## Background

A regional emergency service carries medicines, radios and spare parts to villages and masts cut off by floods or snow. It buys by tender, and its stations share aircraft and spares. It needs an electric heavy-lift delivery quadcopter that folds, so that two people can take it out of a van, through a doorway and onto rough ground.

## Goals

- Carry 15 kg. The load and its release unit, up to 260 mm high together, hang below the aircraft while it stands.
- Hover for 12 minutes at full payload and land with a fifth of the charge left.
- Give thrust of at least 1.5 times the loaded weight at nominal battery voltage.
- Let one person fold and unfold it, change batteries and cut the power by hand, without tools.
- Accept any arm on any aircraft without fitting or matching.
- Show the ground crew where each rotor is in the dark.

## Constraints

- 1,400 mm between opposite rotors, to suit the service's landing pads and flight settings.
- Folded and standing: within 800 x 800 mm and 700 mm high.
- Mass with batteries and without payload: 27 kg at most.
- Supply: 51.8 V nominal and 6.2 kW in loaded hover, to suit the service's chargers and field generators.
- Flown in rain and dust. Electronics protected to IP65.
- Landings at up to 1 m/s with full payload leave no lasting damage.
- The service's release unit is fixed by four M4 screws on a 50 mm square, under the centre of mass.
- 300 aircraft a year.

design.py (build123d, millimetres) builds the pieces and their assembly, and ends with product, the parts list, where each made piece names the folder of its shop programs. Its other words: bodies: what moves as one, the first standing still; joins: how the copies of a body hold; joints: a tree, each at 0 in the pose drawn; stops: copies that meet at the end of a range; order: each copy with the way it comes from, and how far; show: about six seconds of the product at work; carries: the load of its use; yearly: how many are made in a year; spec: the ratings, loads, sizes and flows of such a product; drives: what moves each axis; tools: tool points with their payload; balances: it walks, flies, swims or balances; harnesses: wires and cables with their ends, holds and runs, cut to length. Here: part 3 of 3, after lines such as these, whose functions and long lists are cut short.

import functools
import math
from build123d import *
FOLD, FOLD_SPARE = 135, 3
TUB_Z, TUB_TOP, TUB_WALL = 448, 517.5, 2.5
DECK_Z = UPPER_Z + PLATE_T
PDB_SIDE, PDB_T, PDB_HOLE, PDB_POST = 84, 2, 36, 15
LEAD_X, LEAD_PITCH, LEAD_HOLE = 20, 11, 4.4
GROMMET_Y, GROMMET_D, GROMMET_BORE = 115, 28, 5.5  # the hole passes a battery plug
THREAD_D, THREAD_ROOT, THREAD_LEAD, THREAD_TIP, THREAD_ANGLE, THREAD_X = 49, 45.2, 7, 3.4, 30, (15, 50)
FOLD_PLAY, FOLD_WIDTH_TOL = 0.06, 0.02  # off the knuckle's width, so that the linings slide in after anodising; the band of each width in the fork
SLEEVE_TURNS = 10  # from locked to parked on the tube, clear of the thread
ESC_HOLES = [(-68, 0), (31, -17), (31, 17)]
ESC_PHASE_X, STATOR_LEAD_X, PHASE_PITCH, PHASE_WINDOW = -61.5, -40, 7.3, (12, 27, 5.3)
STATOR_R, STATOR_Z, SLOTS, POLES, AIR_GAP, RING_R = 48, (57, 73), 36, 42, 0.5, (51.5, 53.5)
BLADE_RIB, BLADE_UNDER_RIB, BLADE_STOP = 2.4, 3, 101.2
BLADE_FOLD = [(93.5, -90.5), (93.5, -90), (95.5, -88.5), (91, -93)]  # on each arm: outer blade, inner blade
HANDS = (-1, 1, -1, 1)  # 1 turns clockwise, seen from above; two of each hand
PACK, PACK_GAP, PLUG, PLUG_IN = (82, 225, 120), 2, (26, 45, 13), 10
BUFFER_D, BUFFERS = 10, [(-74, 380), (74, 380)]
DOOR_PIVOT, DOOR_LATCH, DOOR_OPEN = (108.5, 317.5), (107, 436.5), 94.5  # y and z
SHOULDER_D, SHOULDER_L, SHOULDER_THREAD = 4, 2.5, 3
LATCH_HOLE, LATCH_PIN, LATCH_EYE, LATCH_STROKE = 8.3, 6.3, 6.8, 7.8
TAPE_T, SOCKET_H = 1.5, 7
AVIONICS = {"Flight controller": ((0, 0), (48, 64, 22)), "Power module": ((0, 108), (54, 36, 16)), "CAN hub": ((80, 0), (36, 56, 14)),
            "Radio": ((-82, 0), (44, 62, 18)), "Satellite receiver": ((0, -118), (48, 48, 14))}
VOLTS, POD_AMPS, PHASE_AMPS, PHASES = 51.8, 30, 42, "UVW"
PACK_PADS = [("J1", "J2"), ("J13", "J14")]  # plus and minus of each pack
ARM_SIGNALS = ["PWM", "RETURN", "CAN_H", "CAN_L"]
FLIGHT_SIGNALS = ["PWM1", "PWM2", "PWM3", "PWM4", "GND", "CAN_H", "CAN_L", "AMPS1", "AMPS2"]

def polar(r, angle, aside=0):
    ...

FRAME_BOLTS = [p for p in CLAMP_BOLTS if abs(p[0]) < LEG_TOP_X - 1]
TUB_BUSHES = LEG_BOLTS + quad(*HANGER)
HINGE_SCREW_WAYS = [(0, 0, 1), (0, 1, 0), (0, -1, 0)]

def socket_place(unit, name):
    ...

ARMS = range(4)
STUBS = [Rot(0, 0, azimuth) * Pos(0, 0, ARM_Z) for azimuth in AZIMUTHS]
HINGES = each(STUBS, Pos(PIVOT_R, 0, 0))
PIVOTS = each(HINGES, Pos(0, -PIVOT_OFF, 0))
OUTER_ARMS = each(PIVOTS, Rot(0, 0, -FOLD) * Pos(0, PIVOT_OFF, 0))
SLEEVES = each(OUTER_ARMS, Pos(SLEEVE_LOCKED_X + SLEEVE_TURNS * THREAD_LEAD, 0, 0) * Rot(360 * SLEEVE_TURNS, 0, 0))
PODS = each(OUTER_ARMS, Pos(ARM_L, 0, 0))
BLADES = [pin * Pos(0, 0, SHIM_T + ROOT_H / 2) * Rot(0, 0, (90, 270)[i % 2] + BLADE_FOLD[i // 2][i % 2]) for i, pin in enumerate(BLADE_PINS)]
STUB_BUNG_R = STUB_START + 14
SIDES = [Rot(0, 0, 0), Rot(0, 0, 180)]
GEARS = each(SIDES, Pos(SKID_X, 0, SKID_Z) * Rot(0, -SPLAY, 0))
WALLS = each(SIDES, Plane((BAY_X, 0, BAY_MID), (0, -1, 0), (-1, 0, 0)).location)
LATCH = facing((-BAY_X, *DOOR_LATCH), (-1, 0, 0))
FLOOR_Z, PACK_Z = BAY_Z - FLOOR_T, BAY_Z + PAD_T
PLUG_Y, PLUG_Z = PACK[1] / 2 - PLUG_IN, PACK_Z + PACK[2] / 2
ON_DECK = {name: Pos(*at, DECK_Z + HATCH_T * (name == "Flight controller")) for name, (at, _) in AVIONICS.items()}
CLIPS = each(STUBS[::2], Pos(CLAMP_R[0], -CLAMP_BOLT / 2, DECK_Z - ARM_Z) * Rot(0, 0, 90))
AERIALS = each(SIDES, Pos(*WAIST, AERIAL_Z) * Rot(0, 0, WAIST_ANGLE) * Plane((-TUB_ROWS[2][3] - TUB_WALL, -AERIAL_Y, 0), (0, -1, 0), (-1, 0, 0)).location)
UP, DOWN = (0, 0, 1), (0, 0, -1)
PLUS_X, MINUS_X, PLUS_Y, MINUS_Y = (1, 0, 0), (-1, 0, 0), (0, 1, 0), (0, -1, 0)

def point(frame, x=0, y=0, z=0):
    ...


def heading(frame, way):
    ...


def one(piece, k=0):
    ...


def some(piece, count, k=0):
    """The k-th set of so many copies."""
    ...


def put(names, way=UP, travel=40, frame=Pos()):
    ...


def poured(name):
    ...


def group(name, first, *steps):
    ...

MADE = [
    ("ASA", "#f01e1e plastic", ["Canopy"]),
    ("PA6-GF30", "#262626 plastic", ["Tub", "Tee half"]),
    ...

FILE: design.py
# Every machine screw in metal without a locknut goes in with thread locker; the bearings are sealed on both sides and have C4 play
STANDARD = {
    "ISO7380 M3x5": ["Hinge screw", "End wall screw", "Hatch screw"], "ISO7380 M3x6": ["Controller screw"], "ISO7380 M3x8": ["Distribution screw", "Dome screw", "Clamp screw"],
    "ISO7380 M3x10": ["Hood screw"], "ISO7380 M3x12": ["Collar screw"], "ISO7380 M3x16": ["Brace bolt"], "ISO7380 M3x20": ["Canopy screw"],
    "ISO7380 M3x25": ["Tee bolt"], "ISO7380 M4x6": ["Floor screw"], "ISO7380 M4x8": ["Tray screw"], "ISO7380 M4x10": ["Stub screw", "Spacer screw"],
    "ISO7380 M4x12": ["Motor screw", "Hub screw"], "ISO7380 M4x16": ["Hanger screw", "Ear bolt"], "ISO7380 M4x30": ["Socket bolt"],
    "ISO7380 M5x10": ["Shaft screw"], "ISO7380 M5x25": ["Blade bolt"], "ISO7380 M6x60": ["Pivot bolt"],
    "ISO4762 M3x6": ["Flange screw"], "ISO4762 M3x20": ["Plate screw"], "ISO4762 M4x16": ["Pod screw"], "ISO4762 M4x60": ["Frame bolt"],
    "ISO4762 M4x20": ["Leg screw"], "ISO4762 M4x75": ["Leg bolt"], "TAPPING 2.2x6.5": ["Lamp screw"], "ISO2338 3x5": ["Shell pin"], "FOOT 10x5": ["Battery buffer"],
    "ISO4032 M3": ["Tee nut"], "ISO10511 M3": ["Brace nut"], "ISO10511 M4": ["Socket nut", "Ear nut"], "ISO7040 M6": ["Pivot nut"],
    "CLINCH M3": ["End wall nut", "Door nut"], "CLINCH M4": ["Frame nut", "Payload nut", "Side wall nut"], "BEARING 6001": ["Bearing outer ring", "Bearing inner ring"],
}
MOTOR = "frameless outer-rotor brushless motor 9616, 36 slots, 42 poles, 125 rpm/V, 60 V 3500 W"
PLUNGER = "flare-in spring-loaded plunger, pin 6.3, stroke 7.8, 5 to 12 N"
UNITS = {
    "Stator": {"bought": MOTOR, "material": "electrical steel", "finish": "steel", "grams": 390},
    "Winding": {"bought": MOTOR, "material": "copper", "finish": "copper", "grams": 150},
    "Magnet ring": {"bought": "rotor of frameless brushless motor 9616, 42 N52H magnets", "material": "steel", "finish": "#202020 paint", "grams": 210},
    "Arm tube": {"bought": "roll-wrapped 3K carbon fibre tube 40 x 37, cut, notched and drilled", "material": "carbon fibre", "finish": "#383838 plastic", "grams": 111},
    "Pivot washer": {"bought": "ISO7089 M6", "material": "brass", "finish": "brass"},
    "Thrust washer": {"bought": f"phenolic friction washer 6.4 x 15 x 1.1 +-{FOLD_WIDTH_TOL}", "material": "bakelite", "finish": "black plastic", "grams": 0.22},
    "Pivot spring washer": {"bought": "stainless disc spring 12.5 x 6.2 x 1, 1.3 high when free, 1200 N", "material": "stainless steel 301", "finish": "stainless steel", "grams": 0.73},
    "Pod rivet": {"bought": "ISO 15983 stainless blind rivet 4 x 8", "material": "stainless steel 304", "finish": "stainless steel", "grams": 1, "set": True},
    "Door screw": {"bought": "stainless shoulder screw 4 x 2.5, M3", "material": "stainless steel 304", "finish": "stainless steel", "grams": 1.3,
                   "threads": [{"male": True, "d": 3, "pitch": 0.5, "from": [0, 0, 0], "to": [0, 0, -SHOULDER_THREAD]}]},
    "Latch body": {"bought": PLUNGER, "material": "stainless steel 304", "finish": "stainless steel", "grams": 5, "set": True},
    "Latch pin": {"bought": PLUNGER, "material": "stainless steel 304", "finish": "stainless steel", "grams": 13},
    "Blade washer": {"bought": "PTFE friction washer 12.2 x 20 x 0.5", "material": "PTFE", "finish": "dark grey plastic", "grams": 0.21},
    "Blade cushion": {"bought": "EPDM rubber washer 12.2 x 20 x 1.5, 60 Shore A", "material": "rubber EPDM", "finish": "black rubber", "grams": 0.35},
    "Sealing washer": {"bought": "EPDM rubber sealing washer 3 x 5.5 x 1", "material": "rubber EPDM", "finish": "black rubber", "grams": 0.02},
    "Thermal pad": {"bought": "two-part silicone thermal gap filler, 4 ml, 3.6 W/mK, cured in place", "material": "silicone", "finish": "grey rubber", "grams": 10},
    "Window seal": {"bought": "neutral-cure silicone sealant, 2 ml, cured in place", "material": "silicone", "finish": "black rubber", "grams": 2.4},
    "Potting": {"bought": "two-part silicone potting resin, 45 ml, 0.8 W/mK, cured in place", "material": "silicone", "finish": "black rubber", "grams": 68},
    "Board post": {"bought": "nylon hexagon standoff M3 x 15, male-female", "material": "PA6", "finish": "white plastic", "grams": 0.5,
                   "threads": [{"male": True, "d": 3, "pitch": 0.5, "from": [0, 0, 0], "to": [0, 0, -5]},
                               {"male": False, "d": 3, "pitch": 0.5, "from": [0, 0, PDB_POST], "to": [0, 0, PDB_POST - 8]}]},
    "Membrane vent": {"bought": "self-adhesive ePTFE membrane vent 29 x 20, IP65, 7 l/min at 12 mbar", "finish": "black fabric", "grams": 0.2},
    "Cable clip": {"bought": "self-adhesive cable clip for 4 mm", "material": "PA6", "finish": "white plastic", "grams": 0.6},
    "Battery": {"bought": "lithium-ion battery pack 14S4P 51.8 V 20 Ah, 21700 power cells, with fuse, thermistor and BMS protection that limits charge current",
                "finish": "#101010 plastic", "grams": 4600},
    "Battery plug": {"bought": "QS8-S anti-spark plug 110 A, 180 A peak", "material": "PA6", "finish": "black plastic", "grams": 22},
    "Battery strap": {"bought": "hook-and-loop webbing strap 20 x 800", "material": "fabric", "finish": "black fabric", "grams": 16},
    "Flight controller": {"bought": "flight controller 5 V 3 W with gyros, accelerometers and barometer", "finish": "dark grey paint", "grams": 87},
    "Power module": {"bought": "power module 18-63 V in, 5 V 3 A and 12 V 2 A out, with voltage monitor", "finish": "black plastic", "grams": 45},
    "CAN hub": {"bought": "CAN hub 5 V 0.2 W", "finish": "black plastic", "grams": 30},
    "Radio": {"bought": "control and telemetry radio 12 V 6 W, fan-cooled, with two aerial sockets", "finish": "black plastic", "grams": 75},
    "Aerial": {"bought": "self-adhesive 2.4 GHz dipole aerial with coax lead", "material": "FR4", "finish": "black plastic", "grams": 1},
    "Satellite receiver": {"bought": "GNSS receiver with compass 5 V 0.5 W", "finish": "black plastic", "grams": 40},
}
pieces = {name: {"folder": name.lower().replace(" ", "_"), "material": material, "finish": finish} for material, finish, names in MADE for name in names}
pieces |= {name: {"bought": standard, "finish": "stainless steel"} for standard, names in STANDARD.items() for name in names} | UNITS

ON_ARM = {"Arm tube": 1, "Knuckle": 1, "Thread shell": 1, "Shell pin": 1, "Pod clamp": 1, "Pod screw": 3, "Controller tray": 1, "Tray screw": 4, "Thermal pad": 1,
          "Controller board": 1, "Controller screw": 3, "Motor plate": 1, "Plate screw": 4, "Controller hood": 1, "Hood screw": 2, "Lamp dome": 1, "Dome screw": 2,
          "Lamp board": 1, "Lamp screw": 2, "Motor base": 1, "Motor screw": 4, "Stator": 1, "Winding": 1, "Bearing outer ring": 2,
          "Pod rivet": 2, "Window seal": 1, "Potting": 1, "Lamp seal": 1}
ON_ROTOR = {"Bell cap": 1, "Magnet ring": 1, "Motor shaft": 1, "Bearing inner ring": 2, "Bearing spacer": 1, "Shaft retainer": 1, "Shaft screw": 1,
            "Lower hub bar": 1, "Hub screw": 4, "Blade bush": 2, "Blade washer": 4, "Blade cushion": 2, "Upper hub bar": 1, "Blade bolt": 2}


def blades_of(k):
    return some("Blade CW" if HANDS[k] > 0 else "Blade CCW", 2, k // 2)


WALL_NAMES, BUFFER_SETS = ["Side wall-1", "Latch wall-1"], [some("Battery buffer", len(BUFFERS), s) for s in range(2)]
bodies = {"frame": ["Tub-1"], "door": ["Bay door-1", *some("Door nut", 2), *some("Door screw", 2), *BUFFER_SETS[1]], "latch": ["Latch pin-1"]}
joints = [
    {"name": "latch", "type": "slide", "on": "frame", "moves": "latch", "at": point(LATCH), "axis": MINUS_X, "range": [0, LATCH_STROKE],
     "holds_by": ["Latch body-1", "Latch pin-1"]},
    {"name": "door", "type": "hinge", "on": "frame", "moves": "door", "at": [0, *DOOR_PIVOT], "axis": MINUS_X, "range": [0, DOOR_OPEN],
     "after": {"latch": LATCH_STROKE}, "holds_by": ["Latch pin-1", "Bay door-1"]}]
stops, drives = [{"joint": "door", "at": DOOR_OPEN, "between": ["Bay door-1", "Bay floor-1"]}], []
# Units, aerials, the vent, clips, pads and lamp seals stick by their own adhesive tape, and the nuts in sheet are clinched
joins = [[one(unit), "Deck hatch-1" if unit == "Flight controller" else "Upper plate-1", "glue"] for unit in AVIONICS]
for stuck, base in ((some("Cable clip", 2), "Upper plate-1"), ([*some("Aerial", 2), "Membrane vent-1"], "Tub-1"), (some("Battery pad", 4), "Bay floor-1"),
                    (BUFFER_SETS[0], "End wall-1"), (BUFFER_SETS[1], "Bay door-1"), (["Wall pad-1"], WALL_NAMES[0]), (["Wall pad-2"], WALL_NAMES[1])):
    joins += [[c, base, "glue"] for c in stuck]
joins += [[nut, "Lower plate-1", "press"] for nut in some("Frame nut", len(FRAME_BOLTS))] + [[nut, "Bay floor-1", "press"] for nut in some("Payload nut", 4)]
joins += [[nut, WALL_NAMES[s], "press"] for s in range(2) for nut in some("Side wall nut", 4, s)] + [["Latch body-1", WALL_NAMES[1], "stake"]]
joins += [[nut, "End wall-1", "press"] for nut in some("End wall nut", 4)] + [[nut, "Bay door-1", "press"] for nut in some("Door nut", 2)]
joins += [[bush, "Tub-1", "glue"] for bush in some("Tub bush", len(TUB_BUSHES))] + [[c, "Tub-1", "press"] for c in some("Lead grommet", 2)]
for s in range(2):  # a strap closes by hook and loop, and a plug holds by its sprung contacts
    joins += [[one("Battery strap", s), held, "tie"] for held in (one("Battery", s), "Bay floor-1")] + [[one("Battery plug", s), one("Battery", s), "press"]]
for k in ARMS:
    arm, sleeve, rotor, fold = f"arm {k + 1}", f"sleeve {k + 1}", f"rotor {k + 1}", f"fold {k + 1}"
    bodies[arm] = [c for piece, count in ON_ARM.items() for c in some(piece, count, k)]
    bodies[sleeve] = [one("Lock sleeve", k)]
    bodies[rotor] = [c for piece, count in ON_ROTOR.items() for c in some(piece, count, k)]
    joints += [
        {"name": fold, "type": "hinge", "on": "frame", "moves": arm, "at": point(PIVOTS[k]), "axis": UP, "range": [-FOLD_SPARE, FOLD],
         "holds_by": [one("Thrust washer", 2 * k), one("Knuckle", k)]},
        # the sleeve slides freely for the first 32 mm, until it meets the thread
        {"name": f"lock {k + 1}", "type": "screw", "on": arm, "moves": sleeve, "at": point(SLEEVES[k]), "axis": heading(OUTER_ARMS[k], MINUS_X),
         "pitch": THREAD_LEAD, "range": [0, 360 * SLEEVE_TURNS], "after": {fold: FOLD}, "comes_out": True},
        {"name": rotor, "type": "hinge", "on": arm, "moves": rotor, "at": point(PODS[k], z=STATOR_Z[0]), "axis": [0, 0, -HANDS[k]], "after": {fold: FOLD}},
    ]
    for j, (name, angle) in enumerate(zip(blades_of(k), BLADE_FOLD[k])):
        body, other = (f"blade {k + 1}{'ab'[i]}" for i in (j, 1 - j))
        ends = [round(abs(angle) + side * BLADE_STOP, 1) for side in (-1, 1)]
        bodies[body] = [name]
        joints.append({"name": body, "type": "hinge", "on": rotor, "moves": body, "at": point(BLADES[2 * k + j]), "axis": [0, 0, -math.copysign(1, angle)],
                       "range": ends, "after": {fold: FOLD, other: abs(BLADE_FOLD[k][1 - j])}, "holds_by": [one("Blade washer", 4 * k + 2 * j + 1), name]})
        stops += [{"joint": body, "at": end, "between": [name, one("Lower hub bar", k)]} for end in ends]
    stops.append({"joint": fold, "at": FOLD, "between": [one("Arm tube", k), one("Hinge body", k)]})
    drives.append({"joint": rotor, "by": [one("Stator", k), one("Magnet ring", k)], "rated": 3.5, "peak": 6.5, "speed": 5100 * 6, "brake": False})
    joins += [[one(a, k), one(b, k), how] for a, b, how in (
        ("Stub", "Hinge body", "glue"), ("Knuckle", "Arm tube", "glue"), ("Thread shell", "Arm tube", "glue"), ("Shell pin", "Thread shell", "glue"),
        ("Tube bung", "Stub", "press"), ("Pod clamp", "Arm tube", "clamp"), ("Stator", "Motor base", "glue"), ("Magnet ring", "Bell cap", "glue"),
        ("Motor shaft", "Bell cap", "press"), ("Thermal pad", "Controller tray", "glue"), ("Brace collar", "Leg", "clamp"), ("Floor collar", "Leg", "clamp"),
        ("Window seal", "Controller tray", "glue"), ("Potting", "Controller tray", "glue"), ("Lamp seal", "Lamp dome", "glue"))]
    # the screws that turn are held by thread locker, which a key undoes
    for screw, count, thread in (("Shaft screw", 1, "Motor shaft"), ("Hub screw", 4, "Bell cap"), ("Blade bolt", 2, "Lower hub bar")):
        joins += [[c, one(thread, k), "glue"] for c in some(screw, count, k)]
    joins += [[c, one("Arm tube", k), "stake"] for c in some("Pod rivet", 2, k)] + [[one("Foot", k), one("Skid", k // 2), "press"]]
    joins += [[c, one("Motor base", k), "press"] for c in some("Bearing outer ring", 2, k)]
    joins += [[c, one("Motor shaft", k), "press"] for c in some("Bearing inner ring", 2, k)]


def gear_steps(s):
    gear, tees = GEARS[s], some("Tee half", 4, s)
    two = functools.partial(some, count=2, k=s)
    return group(
        f"gear {s + 1}", one("Skid", s), put(two("Foot")[0], MINUS_Y, 70, gear), put(two("Foot")[1], PLUS_Y, 70, gear),
        put(tees[1::2], MINUS_X, 30, gear), put(two("Leg"), PLUS_X, 30, gear), put(tees[::2], PLUS_X, 30, gear),
        put(some("Tee bolt", 4, s), PLUS_X, 40, gear), put(some("Tee nut", 4, s), MINUS_X, 20, gear),
        put(two("Brace collar"), UP, 360, gear), put(one("Brace", s), UP, 360, gear), put(two("Brace bolt"), PLUS_X, 30, gear), put(two("Brace nut"), MINUS_X, 20, gear),
        put(two("Floor collar"), MINUS_X, 30, gear), put(two("Collar cap"), PLUS_X, 30, gear), put(some("Collar screw", 4, s), PLUS_X, 30, gear),
        put(two("Leg socket"), UP, 40, gear), put(two("Socket bolt"), PLUS_X, 40, gear), put(two("Socket nut"), MINUS_X, 20, gear))


def stub_steps(k):
    hinge, name = HINGES[k], f"stub {k + 1}"
    return [group(name, one("Stub", k), put(one("Hinge body", k), PLUS_X, 70, hinge),
                  *[put(some("Hinge screw", 2, 3 * k + i), way, 20, hinge) for i, way in enumerate(HINGE_SCREW_WAYS)],
                  put(some("Flange screw", 2, k), PLUS_Y, 20, hinge)),
            put(f"@{name}", PLUS_X, 120, hinge)]


def arm_steps(k):
    pod, n = PODS[k], k + 1
    its = functools.partial(one, k=k)
    lower, upper = ([one(f"Bearing {side} ring", 2 * k + i) for side in ("outer", "inner")] for i in range(2))
    return [
        group(f"bell {n}", its("Bell cap"), put(its("Motor shaft"), UP, 60), put(its("Magnet ring"), DOWN, 50)),
        group(f"motor {n}", its("Motor base"), put(lower, DOWN), put(its("Bearing spacer")), put(upper), put([its("Stator"), its("Winding")]),
              put(f"@bell {n}", UP, 50), put(its("Shaft retainer"), DOWN), put(its("Shaft screw"), DOWN), put(its("Motor plate"), DOWN),
              put(some("Motor screw", 4, k), DOWN)),
        group(f"controller {n}", its("Controller board")),
        group(f"lamp {n}", its("Lamp dome"), put(its("Lamp board"), MINUS_X, 20, pod), put(some("Lamp screw", 2, k), MINUS_X, 20, pod),
              put(its("Lamp seal"), MINUS_X, 20, pod)),
        group(f"arm {n}", its("Arm tube"), put(its("Knuckle"), MINUS_X, 70, pod), put(its("Thread shell"), MINUS_Y, 40, pod), put(its("Shell pin"), MINUS_Y, 20, pod),
              put(its("Lock sleeve"), PLUS_X, 340, pod), put(its("Pod clamp"), PLUS_X, 110, pod), put(some("Pod screw", 3, k), PLUS_Y, 40, pod),
              *[put(rivet, way, 20, pod) for rivet, way in zip(some("Pod rivet", 2, k), (MINUS_Y, PLUS_Y))],
              put(its("Controller tray")), put(some("Tray screw", 4, k)), poured(its("Thermal pad")),
              put(f"@controller {n}"), put(some("Controller screw", len(ESC_HOLES), k)), poured(its("Window seal")),
              put(f"@motor {n}"), put(some("Plate screw", 4, k), DOWN, 90), poured(its("Potting")),
              put(its("Controller hood"), UP, 70), put(some("Hood screw", 2, k), UP, 70), put(f"@lamp {n}", PLUS_X, 30, pod), put(some("Dome screw", 2, k), PLUS_X, 30, pod)),
        put(f"@arm {n}", MINUS_Y, 60, HINGES[k]), put(some("Thrust washer", 2, k), PLUS_X, 15, HINGES[k]),
        group(f"pivot {n}", its("Pivot bolt"), put(its("Pivot spring washer"), UP, 70)), put(f"@pivot {n}", DOWN, 70),
        put(its("Pivot washer"), UP, 15), put(its("Pivot nut"), UP, 15), put(its("Tube bung"), MINUS_X, 25, HINGES[k])]


def propeller_steps():
    washers = some("Blade washer", 16)
    return [put(some("Lower hub bar", 4)), put(some("Hub screw", 16)), put(some("Blade bush", 8)), put(washers[::2]),
            *[put([blades_of(k)[j] for k in ARMS]) for j in range(2)], put(washers[1::2]), put(some("Blade cushion", 8)),
            put(some("Upper hub bar", 4)), put(some("Blade bolt", 8))]


def wall_steps(s):
    return group(f"side wall {s + 1}", WALL_NAMES[s], put(some("Side wall nut", 2, 2 * s), UP, 10), put(some("Side wall nut", 2, 2 * s + 1), DOWN, 10),
                 put(one("Wall pad", s), UP, 30, WALLS[s]), *[put(["Latch body-1", "Latch pin-1"], MINUS_X, 20)] * s)


order = [
    group("floor", "Bay floor-1", put(some("Payload nut", 4)), put(some("Battery pad", 4))), {"put": ["@floor"]},
    *[step for s in range(2) for step in (
        wall_steps(s), gear_steps(s), put(f"@gear {s + 1}", PLUS_X, 80, SIDES[s]), put(some("Ear bolt", 2, s), DOWN, 20), put(some("Ear nut", 2, s), UP, 9))],
    put("@side wall 1", UP, 160), put("@side wall 2", UP, 160), put(some("Floor screw", 4), DOWN),
    group("end wall", "End wall-1", put(some("End wall nut", 2), PLUS_X, 10), put(some("End wall nut", 2, 1), MINUS_X, 10), put(BUFFER_SETS[0], PLUS_Y)),
    put("@end wall", MINUS_Y, 70), put(some("End wall screw", 2), MINUS_X, 12), put(some("End wall screw", 2, 1), PLUS_X, 12),
    group("tub", "Tub-1", *[put(one("Port collar", k), PLUS_X, 20, STUBS[k]) for k in ARMS], put(some("Tub bush", len(TUB_BUSHES)), DOWN, 20),
          put("Membrane vent-1", UP, 80)), put("@tub"),
    group("lower plate", "Lower plate-1", put(some("Frame nut", len(FRAME_BOLTS)), DOWN), put(some("Board post", 4)),
          put(some("Root clamp", 4)), put(some("Clamp screw", 8), DOWN), put(some("Frame spacer", 8)), put(some("Spacer screw", 8), DOWN)),
    put("@lower plate", UP, 80), put(some("Hanger screw", 4), UP, 80), put(some("Leg screw", 4), UP, 80),
    *[put(one("Aerial", s), UP, 40) for s in range(2)],
    *[step for k in ARMS for step in stub_steps(k)],
    group("deck", "Upper plate-1", put(some("Root clamp", 4, 1), DOWN), put(some("Clamp screw", 8, 1))), put("@deck", UP, 60), put(some("Stub screw", 4)),
    put(some("Spacer screw", 8, 1)), put(some("Frame bolt", len(FRAME_BOLTS)), UP, 80), put(some("Leg bolt", 4), UP, 90),
    group("distribution", "Distribution board-1"), put("@distribution", UP, 60), put(some("Distribution screw", 4), UP, 60), put(some("Lead grommet", 2), DOWN, 20),
    *[step for k in ARMS for step in arm_steps(k)],
    put("Deck hatch-1"), put(some("Hatch screw", 4)), put([one(unit) for unit in AVIONICS]), put(some("Cable clip", 2)),
    put("Canopy seal-1"), put("Canopy-1", UP, 90), put(some("Sealing washer", 8), UP, 60), put(some("Canopy screw", 8), UP, 60),
    *propeller_steps(),
    *[step for s in range(2) for step in (
        put(one("Battery", s), PLUS_Y, 260), {"put": [one("Battery strap", s)], "in_place": "threaded"})],
    group("door", "Bay door-1", put("Door nut-1", PLUS_X, 10), put("Door nut-2", MINUS_X, 10), put(BUFFER_SETS[1], MINUS_Y)),
    {**put("@door", PLUS_Y), "aside": {"Latch pin-1": [-LATCH_STROKE, 0, 0]}}, put("Door screw-1", MINUS_X, 12), put("Door screw-2", PLUS_X, 12),
    put(some("Battery plug", 2), PLUS_Y, 15),
]


# ---------------------------------------------------------------- wiring
# 51.8 V, 120 A: both packs, each with its own fuse and protection, feed the distribution board by 8 AWG leads, through a shunt each,
# whose reading goes to the flight controller. Their two plugs stand outside the bay's door: pulling them makes the aircraft dead.
# 51.8 V, 30 A a pod (73 A for seconds): XT90 and 12 AWG silicone through the arm to its controller board; 42 A (85 A at most) on 10 AWG in each phase.
# 12 V, 0.3 A in each pod, from the controller's converter: gate drivers and lamp; 3.3 V from that for its logic.
# 51.8 V, fused at 3 A: XT30 to the power module, which gives 5 V, 3 A (flight controller, CAN hub, receiver) and 12 V, 2 A (radio).
# The flight controller commands each pod over two twisted pairs, an opto-coupled pulse and CAN at 250 kbit/s; disarming by radio stops all four.

def socket(unit, name):
    (x, y), way, plug = socket_place(unit, name)
    centre = ON_DECK[unit] * Pos(0, 0, TAPE_T + SOCKET_H)
    return {"on": one(unit), "by": plug, "at": point(centre, x, y), "out": [*way, 0], "row": [-way[1], way[0], 0], "keyed": "length and label"}


def pin_to_pin(a, b, nets, size, colours, amps):
    return [[net, f"{a}.{pin}", f"{b}.{pin}", f"{size} {colour}", amps] for pin, (net, colour) in enumerate(zip(nets, colours.split()), 1)]


def soldered(k, ref):
    """Wires that are soldered to a controller board on the bench, before it goes into its tray."""
    return {"board": one("Controller board", k), "ref": ref, "out": DOWN, "after": one("Controller board", k)}


def arm_harness(k):
    """Finished with its plugs on the bench: they pass the tray's window and both tubes."""
    stub, pod = STUBS[k], PODS[k]
    plugged = {"board": "Distribution board-1", "after": one("Tube bung", k), "keyed": "each reaches its own side only"}
    round_pivot = [point(PIVOTS[k], *polar(20, 90 - FOLD * i / 3)) for i in range(4)]
    nets = [f"PWM{k + 1}>PWM", "GND>RETURN", *ARM_SIGNALS[2:]]
    return {
        "name": f"Arm {k + 1}", "after": f"@controller {k + 1}",
        "ends": {"power": {**plugged, "ref": f"J{3 + k}"}, "signal": {**plugged, "ref": f"J{7 + k}"},
                 "feed": soldered(k, "J1"), "input": soldered(k, "J2")},
        "holds": {"root": {"by": one("Tube bung", k), "at": point(stub, STUB_BUNG_R), "along": heading(stub, PLUS_X), "after": one("Tube bung", k)},
                  "tip": {"at": point(pod, -8, 0, -4), "along": heading(pod, PLUS_X)}},
        "runs": [["power", 38, "root"], ["signal", 68, "root"],
                 {"via": ["root", 632, point(HINGES[k], -60), *round_pivot, point(OUTER_ARMS[k], 70), "tip"], "cover": "braid"},
                 ["tip", 67, point(pod, 26, 0, 1), "feed"], ["tip", 56, point(pod, 18, 0, 6), "input"]],
        "wires": [["VBAT", "power.2", "feed.1", "AWG12 silicone red", POD_AMPS], ["GND", "power.1", "feed.2", "AWG12 silicone black", POD_AMPS]],
        "cables": [{"kind": "2x2x0.14 twisted pair cable", "d": 3.5, "from": "signal", "to": "input",
                    "cores": [[net, str(pin), str(pin), colour, 0.05] for pin, (net, colour) in enumerate(zip(nets, ("white", "brown", "yellow", "green")), 1)]}]}


def phase_lead(k, i):
    pod, y = PODS[k], (i - 1) * PHASE_PITCH
    return {
        "name": f"Phase {PHASES[i]} {k + 1}", "after": f"@motor {k + 1}",
        "ends": {"coil": {"on": one("Winding", k), "by": "lead", "at": point(pod, STATOR_LEAD_X, y, STATOR_Z[0] - 3), "out": DOWN},
                 "pad": {"board": one("Controller board", k), "ref": f"J{4 + i}", "out": heading(pod, (0.9, 0, 0.45))}},
        "runs": [{"via": ["coil", 37, point(pod, STATOR_LEAD_X - 1, y, 41), point(pod, STATOR_LEAD_X - 9, y, 34.8), "pad"], "dressed": True}],
        "wires": [[PHASES[i], "coil.1", "pad.1", f"AWG10 silicone {('yellow', 'black', 'blue')[i]}", PHASE_AMPS]]}


def lamp_lead(k):
    pod = PODS[k]
    return {
        "name": f"Lamp {k + 1}", "after": f"@controller {k + 1}",
        "ends": {"pads": soldered(k, "J3"), "lamp": {"board": one("Lamp board", k), "ref": "J1", "out": heading(pod, MINUS_X)}},
        "runs": [{"via": ["pads", 80, point(pod, 41, 6, 12), point(pod, 40, 11, 0), point(pod, 33, 8, -10), point(pod, 38, 0, -11), "lamp"], "cover": "twisted"}],
        "wires": pin_to_pin("pads", "lamp", ["+12V", "GND"], "AWG26 silicone", "red black", 0.12)}


def battery_lead(s, pole):
    """Made up with the board, its grommet and its plug on the bench."""
    x, (net, colour) = (1 - 2 * s) * (LEAD_X + (0.5 - pole) * LEAD_PITCH), ((f"PACK{s + 1}", "red"), ("GND", "black"))[pole]
    tail = PLUG_Y + PLUG[1]
    return {
        "name": f"Battery {s + 1} {colour}", "after": "@distribution",
        "ends": {"board": {"board": "Distribution board-1", "ref": PACK_PADS[s][pole], "out": UP, "after": "Distribution board-1"},
                 "plug": {"on": one("Battery plug", s), "by": "solder", "at": [x, tail, PLUG_Z], "out": PLUS_Y}},
        "holds": {"grommet": {"by": one("Lead grommet", s), "at": [x, GROMMET_Y, TUB_Z + TUB_WALL / 2], "along": DOWN, "after": one("Lead grommet", s)}},
        "runs": [["board", 165, [x, 22, 499], [x, 88, 494], "grommet", 150, [x, tail - 2, 420], [x, tail + 26, 394], "plug"]],
        "wires": pin_to_pin("board", "plug", [net], "AWG8 silicone", colour, 2 * POD_AMPS)}


def aerial_lead(s, *via, holds=()):
    """The aerials lie on the tub's plastic sides, clear of the metal, and look down and outward."""
    return {"name": f"Aerial {s + 1}", "after": "Cable clip-2",
            "ends": {"radio": socket("Radio", f"aerial {s + 1}"), "aerial": {"on": one("Aerial", s), "by": "lead", "at": point(AERIALS[s], -2, 0, 2), "out": heading(AERIALS[s], (-0.8, 0, 0.6))}},
            "holds": {name: {"by": "tape", "on": "Upper plate-1", "at": [x, y, DECK_Z + 1], "along": way} for name, x, y, way in holds},
            "runs": [["radio", *via, "aerial"]], "cables": [{"kind": "coax", "d": 1.8, "from": "radio", "to": "aerial"}]}


def deck_lead(name, a, b, via, nets, colours, amps, size="AWG26 silicone", clip=None):
    height = DECK_Z + TAPE_T + SOCKET_H
    holds = {} if clip is None else {"clip": {"by": one("Cable clip", clip), "at": point(CLIPS[clip], z=height - DECK_Z), "along": heading(CLIPS[0], MINUS_X)}}
    return {"name": name, "after": "Cable clip-2", "ends": {"a": a, "b": b}, "holds": holds,
            "runs": [{"via": ["a", *([*v, height][:3] if isinstance(v, tuple) else v for v in via), "b"], "cover": "twisted"}],
            "wires": pin_to_pin("a", "b", nets, size, colours, amps)}


CAN_PINS = ["+5V", "CAN_H", "CAN_L", "GND"]  # DroneCAN pin order
harnesses = [*(battery_lead(s, pole) for s in range(2) for pole in range(2)), *map(arm_harness, ARMS), *map(lamp_lead, ARMS),
             *(phase_lead(k, i) for k in ARMS for i in range(3))]
harnesses += [
    deck_lead("Throttles", socket("Flight controller", "pods"), {"board": "Distribution board-1", "ref": "J11"}, [60, (0, -50, 514), (0, -40, 499)],
              FLIGHT_SIGNALS, "white brown orange violet black yellow green blue grey", 0.05),
    deck_lead("Avionics feed", {"board": "Distribution board-1", "ref": "J12"}, socket("Power module", "in"), [70, (0, 40, 516), (0, 58, 526)],
              ["GND", "VAUX"], "black red", 0.8, "AWG20 silicone"),
    deck_lead("Flight power", socket("Power module", "5 V"), socket("Flight controller", "power"), [105, (43, 95), (43, 35)],
              ["+5V", "+5V", "SCL", "SDA", "GND", "GND"], "red red yellow green black black", 0.4),
    deck_lead("Hub", socket("Flight controller", "CAN"), socket("CAN hub", "in"), [50, (43, -8, 530)], CAN_PINS, "red yellow green black", 0.15),
    deck_lead("Telemetry", socket("Flight controller", "radio"), socket("Radio", "data"), [48, (-42, -8, 530)],
              ["+5V", "TX>RX", "RX>TX", "CTS>RTS", "RTS>CTS", "GND"], "red white yellow green blue black", 0.05),
    deck_lead("Receiver", socket("CAN hub", "out"), socket("Satellite receiver", "CAN"), [54, "clip", 62], CAN_PINS, "red yellow green black", 0.1, clip=0),
    deck_lead("Radio power", socket("Power module", "12 V"), socket("Radio", "power"), [50, "clip", 52],
              ["+12V", "+12V", "GND", "GND"], "red red black black", 0.25, clip=1),
    aerial_lead(0, 68, "left", 120, [25, -80, 516], [50, -60, 522], "right", 108, [98, -37, 517], [112, -12, 512], holds=[("left", -35, -83, PLUS_X), ("right", 70, -43, PLUS_X)]),
    aerial_lead(1, 132, [-104, -62, 522], [-116, -40, 521], [-113, -8, 508]),
]
product = {
    "name": "Folding heavy-lift quadcopter",
    "yearly": 300,
    "pieces": pieces,
    "bodies": bodies,
    "joins": joins,
    "joints": joints,
    "stops": stops,
    "drives": drives,
    "balances": True,
    "tools": [{"on": "Bay floor-1", "at": [0, 0, FLOOR_Z], "payload_kg": 15}],
    "carries": [{"on": some("Payload nut", 4), "newtons": 150}],
    "order": order,
    "harnesses": harnesses,
    "show": [
        {"move": {f"fold {k + 1}": FOLD for k in ARMS}, "seconds": 1.8},
        {"move": {f"lock {k + 1}": 360 * SLEEVE_TURNS for k in ARMS}, "seconds": 1.2},
        {"move": {f"blade {k + 1}{'ab'[j]}": abs(BLADE_FOLD[k][j]) for k in ARMS for j in range(2)}, "seconds": 1},
        {"move": {f"rotor {k + 1}": 1440 for k in ARMS}, "seconds": 3, "steady": True},
    ],
    # 39 kg at take-off less 15 kg of payload
    "spec": {"grams": 24000, "size": [None, None, 600], "volts": VOLTS, "watts": 6200, "ip": 65,
             "loads": [{"on": "Motor base-1", "newtons": 170, "way": UP}]},  # a rotor's full thrust
}
